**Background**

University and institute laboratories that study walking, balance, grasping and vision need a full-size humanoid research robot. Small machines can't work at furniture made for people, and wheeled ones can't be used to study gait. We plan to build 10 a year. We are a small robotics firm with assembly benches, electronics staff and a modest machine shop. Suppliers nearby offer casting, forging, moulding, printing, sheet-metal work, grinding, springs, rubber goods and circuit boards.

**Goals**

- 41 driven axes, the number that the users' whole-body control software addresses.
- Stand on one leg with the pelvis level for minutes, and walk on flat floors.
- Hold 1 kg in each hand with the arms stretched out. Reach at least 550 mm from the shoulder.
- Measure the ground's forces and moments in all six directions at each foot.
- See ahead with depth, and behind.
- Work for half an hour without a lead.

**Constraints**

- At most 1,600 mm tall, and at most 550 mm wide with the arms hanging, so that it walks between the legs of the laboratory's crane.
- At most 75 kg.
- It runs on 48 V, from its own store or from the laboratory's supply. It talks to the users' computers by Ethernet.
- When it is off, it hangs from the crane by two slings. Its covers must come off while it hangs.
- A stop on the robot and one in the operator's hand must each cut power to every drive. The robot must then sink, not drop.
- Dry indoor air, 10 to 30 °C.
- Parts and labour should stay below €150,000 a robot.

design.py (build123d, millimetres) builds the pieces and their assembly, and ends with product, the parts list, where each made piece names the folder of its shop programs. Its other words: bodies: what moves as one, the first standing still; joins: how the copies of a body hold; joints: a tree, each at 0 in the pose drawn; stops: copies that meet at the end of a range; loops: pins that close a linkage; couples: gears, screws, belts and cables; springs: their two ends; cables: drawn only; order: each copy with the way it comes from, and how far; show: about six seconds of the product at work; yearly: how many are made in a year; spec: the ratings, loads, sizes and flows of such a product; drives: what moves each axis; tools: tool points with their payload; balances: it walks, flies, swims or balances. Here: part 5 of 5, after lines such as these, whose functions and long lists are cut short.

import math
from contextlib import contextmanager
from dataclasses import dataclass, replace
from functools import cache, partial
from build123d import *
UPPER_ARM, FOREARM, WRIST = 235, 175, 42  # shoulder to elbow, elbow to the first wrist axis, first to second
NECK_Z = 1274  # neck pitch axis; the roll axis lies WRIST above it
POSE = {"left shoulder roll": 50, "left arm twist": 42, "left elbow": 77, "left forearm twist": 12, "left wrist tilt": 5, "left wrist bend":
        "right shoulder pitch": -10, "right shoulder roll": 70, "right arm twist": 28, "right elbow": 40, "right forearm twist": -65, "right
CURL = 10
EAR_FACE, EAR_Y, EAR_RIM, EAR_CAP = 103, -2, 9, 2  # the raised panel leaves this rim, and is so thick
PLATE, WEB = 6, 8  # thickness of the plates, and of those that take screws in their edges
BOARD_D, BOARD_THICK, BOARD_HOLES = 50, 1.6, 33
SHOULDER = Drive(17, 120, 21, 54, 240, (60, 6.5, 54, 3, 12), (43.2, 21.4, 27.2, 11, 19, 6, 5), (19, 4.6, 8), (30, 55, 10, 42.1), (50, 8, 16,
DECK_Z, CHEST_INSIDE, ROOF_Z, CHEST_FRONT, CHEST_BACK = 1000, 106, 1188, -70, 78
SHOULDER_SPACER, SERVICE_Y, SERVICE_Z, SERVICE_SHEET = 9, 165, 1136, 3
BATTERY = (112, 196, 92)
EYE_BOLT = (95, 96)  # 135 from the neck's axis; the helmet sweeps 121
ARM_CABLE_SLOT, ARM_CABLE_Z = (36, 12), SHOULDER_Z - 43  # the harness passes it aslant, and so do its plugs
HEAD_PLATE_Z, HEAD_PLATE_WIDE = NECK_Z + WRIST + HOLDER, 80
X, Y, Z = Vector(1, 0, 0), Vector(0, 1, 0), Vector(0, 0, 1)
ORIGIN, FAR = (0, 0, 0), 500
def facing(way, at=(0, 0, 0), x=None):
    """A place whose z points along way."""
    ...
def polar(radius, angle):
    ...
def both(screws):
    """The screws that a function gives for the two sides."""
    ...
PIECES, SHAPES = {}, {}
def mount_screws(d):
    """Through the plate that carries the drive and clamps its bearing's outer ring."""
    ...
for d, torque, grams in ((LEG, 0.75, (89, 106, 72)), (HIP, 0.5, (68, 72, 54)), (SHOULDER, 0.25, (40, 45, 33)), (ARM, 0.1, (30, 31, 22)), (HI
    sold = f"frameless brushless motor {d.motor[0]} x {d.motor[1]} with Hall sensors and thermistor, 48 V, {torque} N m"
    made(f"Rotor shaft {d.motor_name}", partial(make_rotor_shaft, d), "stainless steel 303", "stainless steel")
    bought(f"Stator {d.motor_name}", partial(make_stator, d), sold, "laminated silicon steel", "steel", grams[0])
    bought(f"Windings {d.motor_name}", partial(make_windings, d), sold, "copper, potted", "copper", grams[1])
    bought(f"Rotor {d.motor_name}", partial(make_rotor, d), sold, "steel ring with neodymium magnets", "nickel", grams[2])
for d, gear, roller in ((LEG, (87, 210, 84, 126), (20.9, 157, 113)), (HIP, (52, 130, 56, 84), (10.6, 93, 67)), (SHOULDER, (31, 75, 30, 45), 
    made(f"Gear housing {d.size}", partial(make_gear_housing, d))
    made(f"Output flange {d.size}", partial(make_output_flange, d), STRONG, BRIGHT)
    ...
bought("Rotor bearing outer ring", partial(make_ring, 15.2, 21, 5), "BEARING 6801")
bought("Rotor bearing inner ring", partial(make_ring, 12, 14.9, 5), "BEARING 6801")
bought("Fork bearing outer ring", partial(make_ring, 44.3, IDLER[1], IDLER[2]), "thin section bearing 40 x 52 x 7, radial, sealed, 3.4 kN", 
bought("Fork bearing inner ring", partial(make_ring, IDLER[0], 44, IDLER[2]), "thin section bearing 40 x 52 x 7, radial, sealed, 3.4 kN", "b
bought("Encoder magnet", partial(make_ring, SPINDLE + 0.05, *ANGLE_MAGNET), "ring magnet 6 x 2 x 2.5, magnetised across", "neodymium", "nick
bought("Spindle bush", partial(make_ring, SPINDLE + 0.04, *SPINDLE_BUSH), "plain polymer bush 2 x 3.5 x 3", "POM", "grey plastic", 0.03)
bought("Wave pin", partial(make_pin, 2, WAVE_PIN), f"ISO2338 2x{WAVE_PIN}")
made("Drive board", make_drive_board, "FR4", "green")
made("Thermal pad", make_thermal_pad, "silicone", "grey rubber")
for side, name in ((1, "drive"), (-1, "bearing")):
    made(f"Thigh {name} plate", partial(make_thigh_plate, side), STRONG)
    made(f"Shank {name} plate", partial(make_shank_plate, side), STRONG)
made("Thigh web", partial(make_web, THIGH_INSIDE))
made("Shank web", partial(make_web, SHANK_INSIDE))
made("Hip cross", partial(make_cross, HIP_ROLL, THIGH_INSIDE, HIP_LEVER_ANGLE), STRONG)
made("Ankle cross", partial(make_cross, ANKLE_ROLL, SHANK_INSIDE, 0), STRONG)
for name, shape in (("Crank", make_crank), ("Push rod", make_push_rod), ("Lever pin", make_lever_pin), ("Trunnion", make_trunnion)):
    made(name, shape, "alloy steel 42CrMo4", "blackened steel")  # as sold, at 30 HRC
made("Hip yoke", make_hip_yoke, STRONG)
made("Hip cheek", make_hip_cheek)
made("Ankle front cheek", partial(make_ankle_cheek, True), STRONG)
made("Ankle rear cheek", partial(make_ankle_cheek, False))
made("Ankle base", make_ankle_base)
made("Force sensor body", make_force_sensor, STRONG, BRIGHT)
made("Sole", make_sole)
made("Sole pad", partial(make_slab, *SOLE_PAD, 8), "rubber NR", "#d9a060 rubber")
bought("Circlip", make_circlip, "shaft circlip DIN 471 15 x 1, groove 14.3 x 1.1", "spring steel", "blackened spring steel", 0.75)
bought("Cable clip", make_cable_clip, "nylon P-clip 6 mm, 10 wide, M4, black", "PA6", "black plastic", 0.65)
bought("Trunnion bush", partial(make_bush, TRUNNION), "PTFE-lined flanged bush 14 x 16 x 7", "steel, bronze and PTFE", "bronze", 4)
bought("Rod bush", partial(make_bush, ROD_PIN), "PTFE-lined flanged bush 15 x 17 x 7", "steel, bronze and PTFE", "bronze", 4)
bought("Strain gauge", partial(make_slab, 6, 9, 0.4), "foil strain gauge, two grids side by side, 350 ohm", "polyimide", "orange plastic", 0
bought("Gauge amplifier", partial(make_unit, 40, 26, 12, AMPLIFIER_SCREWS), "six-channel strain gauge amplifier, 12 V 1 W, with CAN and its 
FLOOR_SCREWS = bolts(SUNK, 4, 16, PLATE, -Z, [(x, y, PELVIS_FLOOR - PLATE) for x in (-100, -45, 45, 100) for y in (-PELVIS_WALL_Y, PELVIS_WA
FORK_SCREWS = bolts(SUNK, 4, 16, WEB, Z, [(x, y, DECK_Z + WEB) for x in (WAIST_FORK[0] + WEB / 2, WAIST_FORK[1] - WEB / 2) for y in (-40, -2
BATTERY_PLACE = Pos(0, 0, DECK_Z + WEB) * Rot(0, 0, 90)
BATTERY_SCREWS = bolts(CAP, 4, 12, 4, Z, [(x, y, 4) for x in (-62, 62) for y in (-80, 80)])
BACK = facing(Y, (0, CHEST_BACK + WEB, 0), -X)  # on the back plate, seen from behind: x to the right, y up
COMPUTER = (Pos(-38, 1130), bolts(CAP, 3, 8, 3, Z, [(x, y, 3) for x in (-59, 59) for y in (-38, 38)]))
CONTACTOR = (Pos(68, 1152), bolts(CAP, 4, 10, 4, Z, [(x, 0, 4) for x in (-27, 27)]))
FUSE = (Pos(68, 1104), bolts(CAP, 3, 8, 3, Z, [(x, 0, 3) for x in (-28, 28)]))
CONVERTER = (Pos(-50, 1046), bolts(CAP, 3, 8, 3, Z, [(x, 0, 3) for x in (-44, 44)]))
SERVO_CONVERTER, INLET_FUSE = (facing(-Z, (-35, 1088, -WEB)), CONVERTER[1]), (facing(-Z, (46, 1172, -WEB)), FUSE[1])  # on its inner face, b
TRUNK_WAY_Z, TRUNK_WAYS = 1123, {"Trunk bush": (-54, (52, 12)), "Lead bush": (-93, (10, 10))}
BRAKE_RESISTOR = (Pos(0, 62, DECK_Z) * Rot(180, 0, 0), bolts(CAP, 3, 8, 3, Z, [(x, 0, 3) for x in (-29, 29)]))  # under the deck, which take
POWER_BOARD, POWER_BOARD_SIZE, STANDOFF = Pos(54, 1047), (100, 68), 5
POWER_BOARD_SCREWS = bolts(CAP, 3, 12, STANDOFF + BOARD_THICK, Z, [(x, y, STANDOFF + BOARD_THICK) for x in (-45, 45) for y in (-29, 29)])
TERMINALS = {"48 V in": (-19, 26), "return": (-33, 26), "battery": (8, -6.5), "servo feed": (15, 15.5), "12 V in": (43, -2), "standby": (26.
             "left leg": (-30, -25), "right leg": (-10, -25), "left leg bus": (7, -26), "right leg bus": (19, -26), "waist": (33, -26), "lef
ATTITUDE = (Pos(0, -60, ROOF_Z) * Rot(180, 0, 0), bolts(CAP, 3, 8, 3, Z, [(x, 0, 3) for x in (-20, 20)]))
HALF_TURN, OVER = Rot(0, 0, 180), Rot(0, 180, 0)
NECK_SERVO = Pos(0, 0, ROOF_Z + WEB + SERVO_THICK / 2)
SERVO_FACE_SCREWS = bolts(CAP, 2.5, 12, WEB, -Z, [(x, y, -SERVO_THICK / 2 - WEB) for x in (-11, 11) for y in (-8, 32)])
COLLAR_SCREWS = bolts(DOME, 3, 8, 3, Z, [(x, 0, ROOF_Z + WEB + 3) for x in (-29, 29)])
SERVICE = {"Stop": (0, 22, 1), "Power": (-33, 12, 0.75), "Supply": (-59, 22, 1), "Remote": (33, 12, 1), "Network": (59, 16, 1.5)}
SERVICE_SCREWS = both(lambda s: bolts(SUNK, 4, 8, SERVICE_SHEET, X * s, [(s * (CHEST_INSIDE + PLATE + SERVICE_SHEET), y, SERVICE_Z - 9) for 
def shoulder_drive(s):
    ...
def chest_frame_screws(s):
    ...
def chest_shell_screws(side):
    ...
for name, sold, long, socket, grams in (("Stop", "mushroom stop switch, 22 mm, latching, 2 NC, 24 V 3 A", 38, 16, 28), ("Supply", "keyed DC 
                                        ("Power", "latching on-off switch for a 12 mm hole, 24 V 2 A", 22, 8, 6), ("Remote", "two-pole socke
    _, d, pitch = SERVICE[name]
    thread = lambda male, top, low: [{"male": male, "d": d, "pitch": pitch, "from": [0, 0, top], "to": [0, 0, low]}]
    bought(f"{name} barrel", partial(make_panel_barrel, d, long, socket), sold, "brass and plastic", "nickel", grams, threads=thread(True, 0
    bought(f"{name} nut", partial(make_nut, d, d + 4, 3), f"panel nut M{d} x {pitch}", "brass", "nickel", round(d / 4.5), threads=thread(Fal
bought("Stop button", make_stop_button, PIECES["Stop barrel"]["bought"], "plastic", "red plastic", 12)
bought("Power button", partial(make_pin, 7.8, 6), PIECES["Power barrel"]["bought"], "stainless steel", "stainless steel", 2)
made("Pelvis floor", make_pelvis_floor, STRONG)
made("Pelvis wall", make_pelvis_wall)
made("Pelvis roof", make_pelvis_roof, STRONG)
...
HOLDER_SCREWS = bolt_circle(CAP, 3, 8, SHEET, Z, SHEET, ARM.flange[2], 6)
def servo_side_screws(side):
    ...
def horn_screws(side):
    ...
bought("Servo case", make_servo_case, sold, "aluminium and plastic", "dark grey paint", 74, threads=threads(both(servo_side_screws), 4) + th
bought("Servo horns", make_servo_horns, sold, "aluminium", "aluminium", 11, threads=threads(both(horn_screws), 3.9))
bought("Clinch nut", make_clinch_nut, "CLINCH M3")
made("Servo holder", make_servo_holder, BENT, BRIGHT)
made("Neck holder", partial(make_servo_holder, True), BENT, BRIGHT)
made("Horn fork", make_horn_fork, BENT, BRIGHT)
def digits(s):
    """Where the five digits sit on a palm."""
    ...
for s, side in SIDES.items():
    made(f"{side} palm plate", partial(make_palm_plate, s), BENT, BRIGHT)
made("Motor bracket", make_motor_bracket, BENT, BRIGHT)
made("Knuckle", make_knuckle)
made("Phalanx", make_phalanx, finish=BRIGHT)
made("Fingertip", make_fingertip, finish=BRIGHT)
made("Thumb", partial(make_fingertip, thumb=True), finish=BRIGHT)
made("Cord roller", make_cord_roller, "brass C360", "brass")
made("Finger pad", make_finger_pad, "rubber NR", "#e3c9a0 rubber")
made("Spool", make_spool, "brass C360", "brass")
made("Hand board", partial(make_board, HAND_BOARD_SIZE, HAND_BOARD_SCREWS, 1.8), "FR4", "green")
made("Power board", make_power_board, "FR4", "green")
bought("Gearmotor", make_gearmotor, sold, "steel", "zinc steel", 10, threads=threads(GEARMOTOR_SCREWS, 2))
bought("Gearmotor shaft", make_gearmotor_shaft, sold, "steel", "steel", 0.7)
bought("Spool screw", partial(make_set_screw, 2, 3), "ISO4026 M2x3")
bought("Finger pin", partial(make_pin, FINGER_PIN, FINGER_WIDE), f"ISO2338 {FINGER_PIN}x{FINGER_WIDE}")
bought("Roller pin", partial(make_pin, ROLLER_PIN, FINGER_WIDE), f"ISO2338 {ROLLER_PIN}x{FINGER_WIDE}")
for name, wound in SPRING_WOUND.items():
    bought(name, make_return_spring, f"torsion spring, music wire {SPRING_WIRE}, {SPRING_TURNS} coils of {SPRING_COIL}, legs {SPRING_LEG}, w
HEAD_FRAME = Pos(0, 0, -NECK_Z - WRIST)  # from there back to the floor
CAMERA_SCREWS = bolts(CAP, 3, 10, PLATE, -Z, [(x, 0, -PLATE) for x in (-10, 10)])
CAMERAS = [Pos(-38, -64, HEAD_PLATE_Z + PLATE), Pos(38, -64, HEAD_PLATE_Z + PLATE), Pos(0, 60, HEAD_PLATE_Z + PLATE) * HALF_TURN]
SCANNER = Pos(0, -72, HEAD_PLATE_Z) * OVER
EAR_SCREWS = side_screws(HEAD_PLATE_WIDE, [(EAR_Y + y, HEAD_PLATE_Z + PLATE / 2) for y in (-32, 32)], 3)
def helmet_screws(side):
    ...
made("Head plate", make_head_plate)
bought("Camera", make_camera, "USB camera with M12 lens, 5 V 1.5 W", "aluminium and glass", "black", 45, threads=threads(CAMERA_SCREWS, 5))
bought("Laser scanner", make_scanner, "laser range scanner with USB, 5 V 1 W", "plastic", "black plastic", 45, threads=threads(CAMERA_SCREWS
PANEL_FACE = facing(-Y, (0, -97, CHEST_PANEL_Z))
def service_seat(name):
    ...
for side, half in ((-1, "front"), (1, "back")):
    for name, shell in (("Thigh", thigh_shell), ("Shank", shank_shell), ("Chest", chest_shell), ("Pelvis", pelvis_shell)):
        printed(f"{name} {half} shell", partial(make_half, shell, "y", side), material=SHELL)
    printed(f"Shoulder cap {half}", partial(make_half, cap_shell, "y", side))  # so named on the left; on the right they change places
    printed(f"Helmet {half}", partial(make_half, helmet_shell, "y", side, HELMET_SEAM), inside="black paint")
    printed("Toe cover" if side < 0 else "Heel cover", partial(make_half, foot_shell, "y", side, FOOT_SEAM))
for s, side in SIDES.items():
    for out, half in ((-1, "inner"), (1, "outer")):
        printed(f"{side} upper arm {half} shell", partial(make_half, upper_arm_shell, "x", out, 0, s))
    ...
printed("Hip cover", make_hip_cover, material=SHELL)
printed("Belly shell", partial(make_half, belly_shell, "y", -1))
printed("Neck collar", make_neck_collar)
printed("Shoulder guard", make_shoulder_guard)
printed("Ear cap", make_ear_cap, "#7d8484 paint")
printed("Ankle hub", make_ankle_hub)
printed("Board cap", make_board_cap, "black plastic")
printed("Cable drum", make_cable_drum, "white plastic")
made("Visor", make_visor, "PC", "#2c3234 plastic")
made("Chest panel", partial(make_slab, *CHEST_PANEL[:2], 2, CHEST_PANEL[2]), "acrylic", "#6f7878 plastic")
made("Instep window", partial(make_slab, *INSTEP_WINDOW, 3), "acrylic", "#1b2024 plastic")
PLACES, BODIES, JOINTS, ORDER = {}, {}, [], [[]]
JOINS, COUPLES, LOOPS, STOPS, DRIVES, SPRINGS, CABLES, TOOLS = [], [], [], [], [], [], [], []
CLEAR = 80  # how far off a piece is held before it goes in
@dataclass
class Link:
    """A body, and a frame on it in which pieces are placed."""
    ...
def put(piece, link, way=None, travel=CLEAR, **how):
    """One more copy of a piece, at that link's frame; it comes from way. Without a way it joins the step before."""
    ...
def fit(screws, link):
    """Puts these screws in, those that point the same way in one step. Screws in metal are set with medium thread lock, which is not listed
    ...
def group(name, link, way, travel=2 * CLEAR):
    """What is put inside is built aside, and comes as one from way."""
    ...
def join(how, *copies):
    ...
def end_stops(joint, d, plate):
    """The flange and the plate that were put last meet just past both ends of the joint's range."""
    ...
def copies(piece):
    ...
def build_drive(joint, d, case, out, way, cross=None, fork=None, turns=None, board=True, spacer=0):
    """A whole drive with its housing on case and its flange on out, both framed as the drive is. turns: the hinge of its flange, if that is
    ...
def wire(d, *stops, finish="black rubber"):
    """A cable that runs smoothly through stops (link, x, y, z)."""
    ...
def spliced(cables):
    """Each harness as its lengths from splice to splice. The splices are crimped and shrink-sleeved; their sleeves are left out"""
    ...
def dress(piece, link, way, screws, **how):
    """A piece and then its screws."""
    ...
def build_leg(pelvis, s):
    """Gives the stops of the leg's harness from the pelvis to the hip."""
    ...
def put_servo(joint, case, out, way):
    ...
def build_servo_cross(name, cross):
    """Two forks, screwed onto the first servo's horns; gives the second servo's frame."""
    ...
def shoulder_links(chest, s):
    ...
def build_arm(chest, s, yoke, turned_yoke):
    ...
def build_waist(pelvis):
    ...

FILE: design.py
def build_chest(chest):
    """Gives the shoulders' yokes, the neck and its cross."""
    back, yokes, neck = chest.at(BACK), {s: shoulder_links(chest, s) for s in SIDES}, chest.hinge("neck yaw", "neck", ORIGIN, Z, (-80, 80))
    with group("chest deck", chest, Z):
        put("Chest deck", chest, Z)
        dress("Brake resistor", chest.at(BRAKE_RESISTOR[0]), Z, BRAKE_RESISTOR[1])
    fit(FORK_SCREWS, chest)
    dress("Battery", chest.at(BATTERY_PLACE), Z, BATTERY_SCREWS)
    for s, side in SIDES.items():
        with group(f"{side} chest side", chest, X * s):
            plate = put(f"{side} chest side", chest, Z)
            join("snap", put("Cable bush", chest.at(facing(X * s, (s * (CHEST_INSIDE + PLATE), 0, ARM_CABLE_Z))), Z), plate)
            build_drive(f"{side.lower()} shoulder pitch", SHOULDER, chest.at(shoulder_drive(s)), yokes[s][1].at(PITCH_SEAT), -Z, spacer=SHOULDER_SPACER)
            fit(mount_screws(SHOULDER), chest.at(shoulder_drive(s)))
            end_stops(f"{side.lower()} shoulder pitch", SHOULDER, f"{side} chest side")
    with group("back plate", chest, Y):
        plate = put("Back plate", chest, Z)
        for piece, (x, _) in TRUNK_WAYS.items():
            join("snap", put(piece, chest.at(facing(-Y, (x, CHEST_BACK, TRUNK_WAY_Z))), Z), plate)
        for piece, (place, screws) in (("Computer", COMPUTER), ("Contactor", CONTACTOR), ("Main fuse", FUSE), ("Converter", CONVERTER), ("Converter", SERVO_CONVERTER), ("Main fuse", INLET_FUSE)):
            dress(piece, back.at(place), Z, screws)
        for k, seat in enumerate(POWER_BOARD_SCREWS.seats):
            put("Board spacer", back.at(POWER_BOARD * Pos(seat.position.X, seat.position.Y)), None if k else Z)
        dress("Power board", back.at(POWER_BOARD * Pos(0, 0, STANDOFF)), Z, POWER_BOARD_SCREWS.at(Pos(0, 0, -STANDOFF)))
    with group("chest roof", chest, Z):
        put("Chest roof", chest, Z)
        dress("Attitude sensor", chest.at(ATTITUDE[0]), Z, ATTITUDE[1])
        put_servo("neck yaw", chest.at(NECK_SERVO), neck.at(NECK_SERVO), Z)
        fit(SERVO_FACE_SCREWS, chest.at(NECK_SERVO))
        for s in SIDES:
            eye = chest.at(Pos(s * EYE_BOLT[0], EYE_BOLT[1], ROOF_Z))
            put("Lifting eye", eye.at(Pos(0, 0, WEB)), Z)
            put("Eye nut", eye.at(OVER), Z)
    fit(both(chest_frame_screws), chest)
    cross = build_neck(neck)
    dress("Neck collar", chest, Z, COLLAR_SCREWS, travel=2 * CLEAR)
    with group("chest front", chest, -Y):
        join("glue", put("Chest front shell", chest, Z), put("Chest panel", chest.at(PANEL_FACE), Z))
    with group("service panel", chest, Y):
        put("Service bracket", chest, Z)
        for name in SERVICE:
            put(f"{name} barrel", chest.at(service_seat(name)), Z)
            if f"{name} button" in PIECES:  # its stroke is left out
                put(f"{name} button", chest.at(service_seat(name) * Pos(0, 0, -2)))
            put(f"{name} nut", chest.at(service_seat(name) * Pos(0, 0, -6)), -Z, 45)
    fit(SERVICE_SCREWS, chest)
    dress("Chest back shell", chest, Y, both(chest_shell_screws), travel=2 * CLEAR)
    return yokes, neck, cross


def build_neck(neck):
    """The neck is a wrist that stands on its head."""
    cross, holder = neck.hinge("neck pitch", "neck cross", (0, 0, NECK_Z), X, (-30, 30)), neck.at(Pos(0, 0, NECK_Z) * OVER * TILT_SERVO)
    put("Neck holder", holder, -Y)
    fit(horn_screws(1), neck.at(NECK_SERVO))
    put_servo("neck pitch", holder, cross.at(OVER * TILT_SERVO), -Y)
    fit(both(servo_side_screws), holder)
    return cross


def build_head(chest, neck, cross):
    head = cross.hinge("neck roll", "head", (0, 0, WRIST), Y, (-20, 20))
    servo, frame = head.at(OVER * BEND_SERVO), head.at(HEAD_FRAME)
    horns = build_servo_cross("neck cross", cross.at(OVER))
    with group("head", head, Z):
        put("Head plate", frame, Z)
        dress("Servo holder", servo, -Y, HOLDER_SCREWS.at(HOLDER_BASE))
        put_servo("neck roll", servo, horns, -Y)
        fit(both(servo_side_screws), servo)
        for place in CAMERAS:
            dress("Camera", frame.at(place), Z, CAMERA_SCREWS)
        dress("Laser scanner", frame.at(SCANNER), Z, CAMERA_SCREWS)
    fit(both(horn_screws), horns)
    with group("face", head, -Y):
        join("glue", put("Helmet front", frame, Z), put("Visor", frame, Y))
    dress("Helmet back", frame, Y, both(helmet_screws))
    for s, side in SIDES.items():
        with group(f"{side} ear", head, X * s):
            join("glue", put(f"{side} ear", frame, Z), put("Ear cap", frame.at(Pos((s - 1) * (EAR_FACE + EAR_CAP / 2), 0, 0)), X * s))
    fit(EAR_SCREWS, frame)

    # Neck: the first lead is 100 long, where 80 are needed; the USB leads hang free for 230 between head plate and roof, where 180 are needed
    wire(3, (chest, 14.25, 10, 1213), (chest, 26, 0, 1213), (chest, 22, -22, 1222), (neck, 22, -24, 1244), (neck, 27, -6, 1254), (neck, 17, 4, 1252))
    wire(3, (neck, -17, 4, 1252), (neck, -28, 16, 1260), (cross, -28, 26, 14), (cross, -8, 34, 38), (head, 0, 26, 18), (head, 0, 17, 26))
    for k, (place, (x, y)) in enumerate(zip((*CAMERAS, SCANNER), ((-36, -34), (36, -34), (36, 24), (34, -36)))):
        start, (u, v) = (frame.at(place), 0, 19, 6) if place is SCANNER else (frame.at(place), 0, 12, 8), polar(1.8, 90 * k)
        way = ((frame, x / 2, 40, 1334), (frame, 48, 44, 1312), (cross, 44, 34, 8), (neck, 24, 20, 1254), (chest, 24, 20, 1230), (chest, 25, 22, 1206), (chest, 26, 26, 1190), (chest, 27, 42, 1181), (chest, 28, 62, 1172), (chest, 20, 76, 1158))
        wire(2.4, start, (frame, x, y, HEAD_PLATE_Z + (-8 if place is SCANNER else 9)), (frame, x * 0.9, y / 2 + 8, HEAD_PLATE_Z - 16), *((link, a + u, b + v, z) for link, a, b, z in way), (chest, 8 + 8 * k, CHEST_BACK + WEB, 1156))


def wire_trunk(pelvis, chest, legs, waist_stops):
    back, board = chest.at(BACK), chest.at(BACK * POWER_BOARD * Pos(0, 0, STANDOFF + BOARD_THICK))
    terminal = lambda name: (board, *TERMINALS[name], 3)
    tail = lambda name, long, x=0: (chest.at(service_seat(name)), x, 0, -long)
    on = lambda unit, *p: (back.at(unit[0]), *p)
    red = partial(wire, finish="red plastic")
    slot = lambda x: [(chest, x, y, TRUNK_WAY_Z) for y in (CHEST_BACK + WEB + 1, CHEST_BACK - 1)]  # from behind, inward
    pole = lambda x: (chest, x, 52, DECK_Z + WEB + BATTERY[2])
    stud = lambda fuse, end: on(fuse, 16 * end, 0, 18)
    plus = TRUNK_WAYS["Lead bush"][0]
    red(6, stud(FUSE, 1), (back, 91, 1117, 21), *slot(plus), (chest, plus, 59, 1117), pole(plus))
    red(6, stud(FUSE, -1), (back, 62, 1112, 42), (back, 76, 1134, 52), on(CONTACTOR, 9, 0, 50))
    red(6, stud(FUSE, -1), (back, 50, 1090, 36), (back, 56, 1064, 44), (back, 61, 1044, 32), terminal("battery"))
    red(6, on(CONTACTOR, -9, 0, 50), (back, 44, 1122, 48), (back, 36, 1092, 32), terminal("48 V in"))
    wire(6, terminal("return"), (back, 24, 1088, 25), (back, 31, 1114, 21), *slot(-34), (chest, -34, 59, 1117), pole(-34))
    red(6, tail("Supply", 24, -4), (chest, -62, 126, 1125), (chest, -60, 104, 1123), *slot(-60), (chest, -60, 57, 1130), (chest, -61, 50, 1152), stud(INLET_FUSE, 1))
    red(6, stud(INLET_FUSE, -1), (chest, -14, 50, 1154), pole(-8))
    wire(6, tail("Supply", 24, 4), (chest, -54, 122, 1126), (chest, -53, 104, 1123), *slot(-53), (chest, -53, 59, 1117), pole(-53))
    wire(4, on(CONVERTER, 39, -8, 9), (back, 6, 1036, 28), (back, 64, 1033, 34), (back, 78, 1039, 26), terminal("standby"))
    wire(3, on(CONVERTER, 0, 23, 9), on(COMPUTER, -12, -48, 12))
    for x, d, y, name, way in ((-39, 3, -8, "servo feed", [(back, 64, 1072, 28)]), (-43, 4, 4, "12 V in", [(back, 92, 1054, 30), (back, 68, 1078, 30)])):
        red(d, terminal(name), *way, (back, 3 - x, 1092, 25), (back, -x, 1116, 17), *slot(x), (chest, x + 3, 67, 1113), on(SERVO_CONVERTER, 60, y - 3, 11), on(SERVO_CONVERTER, 39, y, 9))
    wire(2.4, terminal("stop"), (back, 14, 1056, 32), (back, -10, 1090, 44), (chest, 32, 134, 1124), tail("Remote", 16, 2))
    wire(2.4, tail("Remote", 16, -2), (chest, 26, 136, 1136), tail("Stop", 34, 9.5))
    wire(3, terminal("stop"), (back, 15, 1058, 30), (back, 20, 1096, 34), (back, 30, 1140, 32), on(CONTACTOR, -21, 0, 30))
    wire(2.4, terminal("stop"), (back, 18, 1056, 34), (back, 26, 1092, 44), (chest, -31, 131, 1126), tail("Power", 22, 2))
    wire(2.4, tail("Power", 22, -2), (chest, -37, 127, 1131), (chest, -46, 106, 1124), *slot(-47.5), (chest, -46, 59, 1117), pole(-44))
    wire(3, terminal("brake"), (back, 103, 1026, 21), (back, 108, 1012, 14), (chest, -97, 88, 1005), (chest, -70, 83, 1004), (chest, -44, 78, 995), (chest, -34, 66, 991), (chest.at(BRAKE_RESISTOR[0]), -24, 0, 9))
    wire(5, tail("Network", 18), (chest, 74, 133, 1130), (chest, 97, 124, 1118), (chest, 101, 110, 1108), on(COMPUTER, -54, -30, 14))
    wire(5, on(COMPUTER, 30, -48, 14), (back, -2, 1064, 20), terminal("computer"))
    wire(3, (chest.at(ATTITUDE[0]), 0, -9, 6), (chest, 0, 0, 1181), (chest, 2, 52, 1170), (chest, 6, 74, 1146), (chest, 8, CHEST_BACK + WEB, 1144))
    # Waist: a leg's harness hangs free for 175 between its ties under the deck and on the pelvis's roof, where 150 are needed; the waist's own for 145, where 90 are needed
    for s, side in SIDES.items():
        name = f"{side.lower()} leg"
        x = -POWER_BOARD.position.X - TERMINALS[name][0]
        below = (chest, x, 97, 1000)
        wire(8, terminal(name), below, *([(chest, -6, 98, 975), (chest, 46, 91, 985)] if s > 0 else [(chest, -60, 100, 976), (chest, -86, 85, 974)]), (chest, s * 86 - 10, 58, 992), (chest, s * 85, 24, 995), (chest, s * 90, -14, 987), (chest, s * 92, -27, 960),
             (pelvis, s * 87, -16, 933), (pelvis, s * 75, 3, 913), (pelvis, s * 63, 10, 892), (pelvis, s * 59, 11, 874), (pelvis, s * 52, 20, 850), (pelvis, s * 58, 36, 830), (pelvis, s * 68, 54, 820), (pelvis, s * 79, 66, 806), *legs[s])
        wire(3, terminal(name + " bus"), (board, TERMINALS[name + " bus"][0] - 7, -36, 13), (chest, x - 11, 102, 1001), below)
    wire(5, terminal("waist"), (chest, -85, 100, 1008), (chest, -80, 92, 991), (chest, -72, 62, 976), (chest, -66, 30, 943), *waist_stops)
    wire(3, terminal("head"), (back, 102, 1078, 20), (back, 107, 1100, 12), (back, 107, 1130, 10), (back, 102, 1170, 9), (back, 70, 1182, 14), (chest, -52, 82, 1186), (chest, -20, 52, 1184), (chest, 12, 28, 1182), (chest, 22, 22, 1194), (chest, 22, 20, 1206), (chest, 14.25, 20, 1215))


def build_robot():
    pelvis = Link("pelvis", Location())
    put("Pelvis floor", pelvis, Z)
    for turn in (Location(), HALF_TURN):
        put("Pelvis wall", pelvis.at(turn), Z)
    fit(FLOOR_SCREWS, pelvis)
    legs = {s: build_leg(pelvis, s) for s in SIDES}
    chest, waist_stops = build_waist(pelvis)
    yokes, neck, cross = build_chest(chest)
    build_head(chest, neck, cross)
    for s in SIDES:
        build_arm(chest, s, *yokes[s])
    wire_trunk(pelvis, chest, legs, waist_stops)


def posed(seconds, **angles):
    move = {}
    for name, angle in angles.items():
        name = name.replace("_", " ")
        if "grip" in name:
            move |= {name.replace("grip", digit + " knuckle"): angle - CURL for digit in digits(1) if digit != "thumb"}
        elif "thumb" in name:
            move[name + " knuckle"] = angle - CURL
        else:
            move[name] = angle - POSE.get(name, 0)
    return {"move": move, "seconds": seconds}


def arm(side, *angles):
    return dict(zip((f"{side}_{joint}" for joint in ("shoulder_pitch", "shoulder_roll", "arm_twist", "elbow", "forearm_twist", "wrist_tilt", "wrist_bend")), angles))


def leg(side, *angles):
    return dict(zip((f"{side}_{joint}" for joint in ("hip_yaw", "hip_roll", "hip_pitch", "knee", "ankle_pitch", "ankle_roll")), angles))


build_robot()
SHOW = [posed(1.2, **arm("left", 45, 15, 0, 45, 0, 15, 0), **arm("right", 45, 15, 0, 45, 0, 15, 0), neck_pitch=20, neck_yaw=0, waist_pitch=12, left_thumb=0, right_thumb=0),
        posed(0.7, left_grip=39, right_grip=39, left_thumb=43, right_thumb=43),
        posed(1.1, **arm("left", 10, 15, 0, 95, 30, 0, 10), **arm("right", 25, 15, 0, 90, 30, 0, 10), **leg("left", 8, 5, 50, 70, 20, -4), neck_pitch=0, waist_pitch=0, waist_yaw=15),
        posed(1.1, **leg("left", 0, 0, 0, 0, 0, 0), **leg("right", 8, 5, 50, 70, 20, -4), waist_yaw=-15, neck_yaw=-35, left_thumb=0, right_thumb=0),
        posed(0.7, left_grip=68, right_grip=68),
        posed(1.2, **leg("right", 0, 0, 0, 0, 0, 0), **arm("left", 60, 55, 45, 95, -50, 0, -25), left_grip=5, right_grip=5, waist_yaw=0, neck_yaw=30, neck_roll=10),
        posed(0.8, **arm("left", 60, 55, 70, 60, -50, 20, 20), neck_roll=-8)]

if __name__ == "__main__":
    assembly = Compound(children=[
        *copies("Rotor shaft 25"),  # Rotor shaft 25
        *copies("Stator 25"),  # Stator 25
        *copies("Windings 25"),  # Windings 25
        *copies("Rotor 25"),  # Rotor 25
        *copies("Rotor shaft 20"),  # Rotor shaft 20
        *copies("Stator 20"),  # Stator 20
        *copies("Windings 20"),  # Windings 20
        *copies("Rotor 20"),  # Rotor 20
        *copies("Rotor shaft 17"),  # Rotor shaft 17
        *copies("Stator 17"),  # Stator 17
        *copies("Windings 17"),  # Windings 17
        *copies("Rotor 17"),  # Rotor 17
        *copies("Rotor shaft 14"),  # Rotor shaft 14
        *copies("Stator 14"),  # Stator 14
        *copies("Windings 14"),  # Windings 14
        *copies("Rotor 14"),  # Rotor 14
        *copies("Rotor shaft 20 long"),  # Rotor shaft 20 long
        *copies("Stator 20 long"),  # Stator 20 long
        *copies("Windings 20 long"),  # Windings 20 long
        *copies("Rotor 20 long"),  # Rotor 20 long
        *copies("Rotor shaft 17 long"),  # Rotor shaft 17 long
        *copies("Stator 17 long"),  # Stator 17 long
        *copies("Windings 17 long"),  # Windings 17 long
        *copies("Rotor 17 long"),  # Rotor 17 long
        *copies("Gear housing 25"),  # Gear housing 25
        *copies("Output flange 25"),  # Output flange 25
        *copies("Clamp disc 25"),  # Clamp disc 25
        *copies("Cup washer 25"),  # Cup washer 25
        *copies("Bearing shield 25"),  # Bearing shield 25
        *copies("Motor housing 25"),  # Motor housing 25
        *copies("Lead guard 25"),  # Lead guard 25
        *copies("Circular spline 25"),  # Circular spline 25
        *copies("Flexspline 25"),  # Flexspline 25
        *copies("Wave generator 25"),  # Wave generator 25
        *copies("Roller bearing outer ring 25"),  # Roller bearing outer ring 25
        *copies("Roller bearing inner ring 25"),  # Roller bearing inner ring 25
        *copies("Gear housing 20"),  # Gear housing 20
        *copies("Output flange 20"),  # Output flange 20
        *copies("Clamp disc 20"),  # Clamp disc 20
        *copies("Cup washer 20"),  # Cup washer 20
        *copies("Bearing shield 20"),  # Bearing shield 20
        *copies("Motor housing 20"),  # Motor housing 20
        *copies("Lead guard 20"),  # Lead guard 20
        *copies("Retainer 20"),  # Retainer 20
        *copies("Circular spline 20"),  # Circular spline 20
        *copies("Flexspline 20"),  # Flexspline 20
        *copies("Wave generator 20"),  # Wave generator 20
        *copies("Roller bearing outer ring 20"),  # Roller bearing outer ring 20
        *copies("Roller bearing inner ring 20"),  # Roller bearing inner ring 20
        *copies("Gear housing 17"),  # Gear housing 17
        *copies("Output flange 17"),  # Output flange 17
        *copies("Clamp disc 17"),  # Clamp disc 17
        *copies("Cup washer 17"),  # Cup washer 17
        *copies("Bearing shield 17"),  # Bearing shield 17
        *copies("Motor housing 17"),  # Motor housing 17
        *copies("Lead guard 17"),  # Lead guard 17
        *copies("Retainer 17"),  # Retainer 17
        *copies("Circular spline 17"),  # Circular spline 17
        *copies("Flexspline 17"),  # Flexspline 17
        *copies("Wave generator 17"),  # Wave generator 17
        *copies("Roller bearing outer ring 17"),  # Roller bearing outer ring 17
        *copies("Roller bearing inner ring 17"),  # Roller bearing inner ring 17
        *copies("Gear housing 14"),  # Gear housing 14
        *copies("Output flange 14"),  # Output flange 14
        *copies("Clamp disc 14"),  # Clamp disc 14
        *copies("Cup washer 14"),  # Cup washer 14
        *copies("Bearing shield 14"),  # Bearing shield 14
        *copies("Motor housing 14"),  # Motor housing 14
        *copies("Retainer 14"),  # Retainer 14
        *copies("Circular spline 14"),  # Circular spline 14
        *copies("Flexspline 14"),  # Flexspline 14
        *copies("Wave generator 14"),  # Wave generator 14
        *copies("Roller bearing outer ring 14"),  # Roller bearing outer ring 14
        *copies("Roller bearing inner ring 14"),  # Roller bearing inner ring 14
        *copies("Rotor bearing outer ring"),  # Rotor bearing outer ring
        *copies("Rotor bearing inner ring"),  # Rotor bearing inner ring
        *copies("Fork bearing outer ring"),  # Fork bearing outer ring
        *copies("Fork bearing inner ring"),  # Fork bearing inner ring
        *copies("Encoder magnet"),  # Encoder magnet
        *copies("Spindle bush"),  # Spindle bush
        *copies("Wave pin"),  # Wave pin
        *copies("Drive board"),  # Drive board
        *copies("Thermal pad"),  # Thermal pad
        *copies("Thigh drive plate"),  # Thigh drive plate
        *copies("Shank drive plate"),  # Shank drive plate
        *copies("Thigh bearing plate"),  # Thigh bearing plate
        *copies("Shank bearing plate"),  # Shank bearing plate
        *copies("Thigh web"),  # Thigh web
        *copies("Shank web"),  # Shank web
        *copies("Hip cross"),  # Hip cross
        *copies("Ankle cross"),  # Ankle cross
        *copies("Crank"),  # Crank
        *copies("Push rod"),  # Push rod
        *copies("Lever pin"),  # Lever pin
        *copies("Trunnion"),  # Trunnion
        *copies("Hip yoke"),  # Hip yoke
        *copies("Hip cheek"),  # Hip cheek
        *copies("Ankle front cheek"),  # Ankle front cheek
        *copies("Ankle rear cheek"),  # Ankle rear cheek
        *copies("Ankle base"),  # Ankle base
        *copies("Force sensor body"),  # Force sensor body
        *copies("Sole"),  # Sole
        *copies("Sole pad"),  # Sole pad
        *copies("Circlip"),  # Circlip
        *copies("Cable clip"),  # Cable clip
        *copies("Trunnion bush"),  # Trunnion bush
        *copies("Rod bush"),  # Rod bush
        *copies("Strain gauge"),  # Strain gauge
        *copies("Gauge amplifier"),  # Gauge amplifier
        *copies("Stop barrel"),  # Stop barrel
        *copies("Stop nut"),  # Stop nut
        *copies("Supply barrel"),  # Supply barrel
        *copies("Supply nut"),  # Supply nut
        *copies("Network barrel"),  # Network barrel
        *copies("Network nut"),  # Network nut
        *copies("Power barrel"),  # Power barrel
        *copies("Power nut"),  # Power nut
        *copies("Remote barrel"),  # Remote barrel
        *copies("Remote nut"),  # Remote nut
        *copies("Stop button"),  # Stop button
        *copies("Power button"),  # Power button
        *copies("Pelvis floor"),  # Pelvis floor
        *copies("Pelvis wall"),  # Pelvis wall
        *copies("Pelvis roof"),  # Pelvis roof
        *copies("Waist base"),  # Waist base
        *copies("Waist drive upright"),  # Waist drive upright
        *copies("Chest drive fork"),  # Chest drive fork
        *copies("Waist bearing upright"),  # Waist bearing upright
        *copies("Chest bearing fork"),  # Chest bearing fork
        *copies("Chest deck"),  # Chest deck
        *copies("Chest roof"),  # Chest roof
        *copies("Left chest side"),  # Left chest side
        *copies("Right chest side"),  # Right chest side
        *copies("Back plate"),  # Back plate
        *copies("Service bracket"),  # Service bracket
        *copies("Battery"),  # Battery
        *copies("Computer"),  # Computer
        *copies("Contactor"),  # Contactor
        *copies("Main fuse"),  # Main fuse
        *copies("Converter"),  # Converter
        *copies("Attitude sensor"),  # Attitude sensor
        *copies("Brake resistor"),  # Brake resistor
        *copies("Cable bush"),  # Cable bush
        *copies("Trunk bush"),  # Trunk bush
        *copies("Lead bush"),  # Lead bush
        *copies("Board spacer"),  # Board spacer
        *copies("Eye nut"),  # Eye nut
        *copies("Lifting eye"),  # Lifting eye
        *copies("Eccentric"),  # Eccentric
        *copies("Shoulder spacer"),  # Shoulder spacer
        *copies("Yoke base"),  # Yoke base
        *copies("Yoke front cheek"),  # Yoke front cheek
        *copies("Yoke rear cheek"),  # Yoke rear cheek
        *copies("Shoulder plate"),  # Shoulder plate
        *copies("Shoulder collar"),  # Shoulder collar
        *copies("Shoulder foot"),  # Shoulder foot
        *copies("Twist plate"),  # Twist plate
        *copies("Twist collar"),  # Twist collar
        *copies("Left upper arm plate"),  # Left upper arm plate
        *copies("Left forearm plate"),  # Left forearm plate
        *copies("Right upper arm plate"),  # Right upper arm plate
        *copies("Right forearm plate"),  # Right forearm plate
        *copies("Input housing"),  # Input housing
        *copies("Input shaft"),  # Input shaft
        *copies("Elbow motor shaft"),  # Elbow motor shaft
        *copies("Motor pulley"),  # Motor pulley
        *copies("Gear pulley"),  # Gear pulley
        *copies("Cross pin 14"),  # Cross pin 14
        *copies("Elbow sensor"),  # Elbow sensor
        *copies("Belt"),  # Belt
        *copies("Servo case"),  # Servo case
        *copies("Servo horns"),  # Servo horns
        *copies("Clinch nut"),  # Clinch nut
        *copies("Servo holder"),  # Servo holder
        *copies("Neck holder"),  # Neck holder
        *copies("Horn fork"),  # Horn fork
        *copies("Left palm plate"),  # Left palm plate
        *copies("Right palm plate"),  # Right palm plate
        *copies("Motor bracket"),  # Motor bracket
        *copies("Knuckle"),  # Knuckle
        *copies("Phalanx"),  # Phalanx
        *copies("Fingertip"),  # Fingertip
        *copies("Thumb"),  # Thumb
        *copies("Cord roller"),  # Cord roller
        *copies("Finger pad"),  # Finger pad
        *copies("Spool"),  # Spool
        *copies("Hand board"),  # Hand board
        *copies("Power board"),  # Power board
        *copies("Gearmotor"),  # Gearmotor
        *copies("Gearmotor shaft"),  # Gearmotor shaft
        *copies("Spool screw"),  # Spool screw
        *copies("Finger pin"),  # Finger pin
        *copies("Roller pin"),  # Roller pin
        *copies("Knuckle spring"),  # Knuckle spring
        *copies("Finger spring"),  # Finger spring
        *copies("Head plate"),  # Head plate
        *copies("Camera"),  # Camera
        *copies("Laser scanner"),  # Laser scanner
        *copies("Thigh front shell"),  # Thigh front shell
        *copies("Shank front shell"),  # Shank front shell
        *copies("Chest front shell"),  # Chest front shell
        *copies("Pelvis front shell"),  # Pelvis front shell
        *copies("Shoulder cap front"),  # Shoulder cap front
        *copies("Helmet front"),  # Helmet front
        *copies("Toe cover"),  # Toe cover
        *copies("Thigh back shell"),  # Thigh back shell
        *copies("Shank back shell"),  # Shank back shell
        *copies("Chest back shell"),  # Chest back shell
        *copies("Pelvis back shell"),  # Pelvis back shell
        *copies("Shoulder cap back"),  # Shoulder cap back
        *copies("Helmet back"),  # Helmet back
        *copies("Heel cover"),  # Heel cover
        *copies("Left upper arm inner shell"),  # Left upper arm inner shell
        *copies("Left forearm inner shell"),  # Left forearm inner shell
        *copies("Left palm cover"),  # Left palm cover
        *copies("Left upper arm outer shell"),  # Left upper arm outer shell
        *copies("Left forearm outer shell"),  # Left forearm outer shell
        *copies("Left hand cover"),  # Left hand cover
        *copies("Left belt cover"),  # Left belt cover
        *copies("Left ear"),  # Left ear

        *copies("Right upper arm inner shell"),  # Right upper arm inner shell
        *copies("Right forearm inner shell"),  # Right forearm inner shell
        *copies("Right palm cover"),  # Right palm cover
        *copies("Right upper arm outer shell"),  # Right upper arm outer shell
        *copies("Right forearm outer shell"),  # Right forearm outer shell
        *copies("Right hand cover"),  # Right hand cover
        *copies("Right belt cover"),  # Right belt cover
        *copies("Right ear"),  # Right ear
        *copies("Hip cover"),  # Hip cover
        *copies("Belly shell"),  # Belly shell
        *copies("Neck collar"),  # Neck collar
        *copies("Shoulder guard"),  # Shoulder guard
        *copies("Ear cap"),  # Ear cap
        *copies("Ankle hub"),  # Ankle hub
        *copies("Board cap"),  # Board cap
        *copies("Cable drum"),  # Cable drum
        *copies("Visor"),  # Visor
        *copies("Chest panel"),  # Chest panel
        *copies("Instep window"),  # Instep window
        *copies("Countersunk screw M4x16"),  # Countersunk screw M4x16
        *copies("Encoder spindle 78"),  # Encoder spindle 78
        *copies("Cap screw M5x16"),  # Cap screw M5x16
        *copies("Cap screw M3x20"),  # Cap screw M3x20
        *copies("Dowel 3x8"),  # Dowel 3x8
        *copies("Dowel 4x10"),  # Dowel 4x10
        *copies("Cap screw M2.5x6"),  # Cap screw M2.5x6
        *copies("Countersunk screw M3x12"),  # Countersunk screw M3x12
        *copies("Countersunk screw M4x20"),  # Countersunk screw M4x20
        *copies("Encoder spindle 83"),  # Encoder spindle 83
        *copies("Encoder spindle 92"),  # Encoder spindle 92
        *copies("Cap screw M6x18"),  # Cap screw M6x18
        *copies("Cap screw M4x25"),  # Cap screw M4x25
        *copies("Dowel 5x12"),  # Dowel 5x12
        *copies("Countersunk screw M5x14"),  # Countersunk screw M5x14
        *copies("Encoder spindle 80"),  # Encoder spindle 80
        *copies("Button screw M4x8"),  # Button screw M4x8
        *copies("Cap screw M3x8"),  # Cap screw M3x8
        *copies("Countersunk screw M4x12"),  # Countersunk screw M4x12
        *copies("Cap screw M4x16"),  # Cap screw M4x16
        *copies("Cap screw M2.5x12"),  # Cap screw M2.5x12
        *copies("Tapping screw 2.9x16"),  # Tapping screw 2.9x16
        *copies("Button screw M3x8"),  # Button screw M3x8
        *copies("Countersunk screw M4x14"),  # Countersunk screw M4x14
        *copies("Button screw M4x10"),  # Button screw M4x10
        *copies("Cap screw M4x12"),  # Cap screw M4x12
        *copies("Encoder spindle 74"),  # Encoder spindle 74
        *copies("Dowel 3x18"),  # Dowel 3x18
        *copies("Cap screw M4x10"),  # Cap screw M4x10
        *copies("Cap screw M3x12"),  # Cap screw M3x12
        *copies("Cap screw M2x5"),  # Cap screw M2x5
        *copies("Cap screw M2.5x5"),  # Cap screw M2.5x5
        *copies("Countersunk screw M4x8"),  # Countersunk screw M4x8
        *copies("Countersunk screw M3x6"),  # Countersunk screw M3x6
        *copies("Cap screw M3x10"),  # Cap screw M3x10
        *copies("Countersunk screw M3x8"),  # Countersunk screw M3x8
        *copies("Countersunk screw M4x25"),  # Countersunk screw M4x25
        *copies("Encoder spindle 69"),  # Encoder spindle 69
        *copies("Cap screw M4x14"),  # Cap screw M4x14
        *copies("Cap screw M3x18"),  # Cap screw M3x18
        *copies("Countersunk screw M3x14"),  # Countersunk screw M3x14
        *copies("Button screw M3x12"),  # Button screw M3x12
        *copies("Button screw M4x16"),  # Button screw M4x16
        *copies("Cap screw M1.6x3"),  # Cap screw M1.6x3
        *copies("Cap screw M2x8"),  # Cap screw M2x8
        *copies("Tapping screw 1.6x5"),  # Tapping screw 1.6x5
    ])

product = {
    "name": "Humanoid research robot",
    "yearly": 10,
    "pieces": PIECES,
    "bodies": BODIES, "joins": JOINS, "joints": JOINTS, "stops": STOPS, "loops": LOOPS, "couples": COUPLES, "springs": SPRINGS,
    "drives": DRIVES, "tools": TOOLS, "balances": True,  # it has no brakes: switched off, it hangs by its eyes
    # 48 V, 60 A: battery (or the inlet, through its own fuse and the battery's protection board, which the power button switches on) -> main fuse -> contactor -> power board,
    #   with a blade fuse of 30 A and an XT60 for each leg (4 mm2 to the hip, 2.5 mm2 in PTFE below), slow fuses of 8 A for each arm and the waist (1 mm2), and of 4 A for each converter.
    #   One harness a limb carries 48 V, its return, standby and CAN, with a spur spliced on for each drive board, which has a fuse of 8 A at its plug. A leg's 48 V ends at the ankle's roll;
    #   only standby and CAN run on to the foot's gauge amplifier.
    #   Each board drives its motor by the leads through the housing, commutates it by its three Hall sensors, and reads its thermistor and the joint's absolute angle
    #   from the spindle's magnet (at the elbow by the elbow sensor). The largest motor takes 7 A, and 15 A for a moment.
    #   Braking charges the battery; if that is full or cut off, the power board's chopper holds the rail at 58 V with the brake resistor.
    # 12 V standby, 12 A: first converter, ahead of the contactor -> computer, and through a fuse of 3 A the stop circuit, the drive boards' controllers and gate drivers and the gauge amplifiers. It feeds no motor.
    # 12 V for the small drives, 12 A: second converter, behind the contactor -> power board, with a fuse of 4 A for the neck's servos and for each arm.
    #   In an arm's harness these cores and the computer's RS-485 run on to the wrist's servos and the hand board, which drives each finger motor with up to 0.6 A and reads its encoder.
    # 5 V, 2 A: the computer's USB -> cameras, scanner, attitude sensor.
    # Each CAN bus has 120 ohm on the power board, and at its far end in the gauge amplifier or, by a solder bridge, on the last drive board.
    # The computer's digital output keeps the power board's watchdog alive. Through the hand-held stop and the stop button the board then precharges the rail, and feeds the contactor's coil;
    #   each of the three so cuts all 41 drives, and the digital input tells the computer. If the mirror contact shows the contactor welded, the battery switches off.
    #   The drive boards stay awake on standby and short their windings: the robot sinks slowly into its slings.
    "cables": list(spliced(CABLES)),  # where no clip holds them they are tied to the frames; ties and the cables' plugs are left out
    "order": ORDER[0], "show": SHOW,
    "spec": {"grams": 65000, "size": [None, None, 1440], "volts": 48},  # the mass is an estimate, good to 5 kg
}
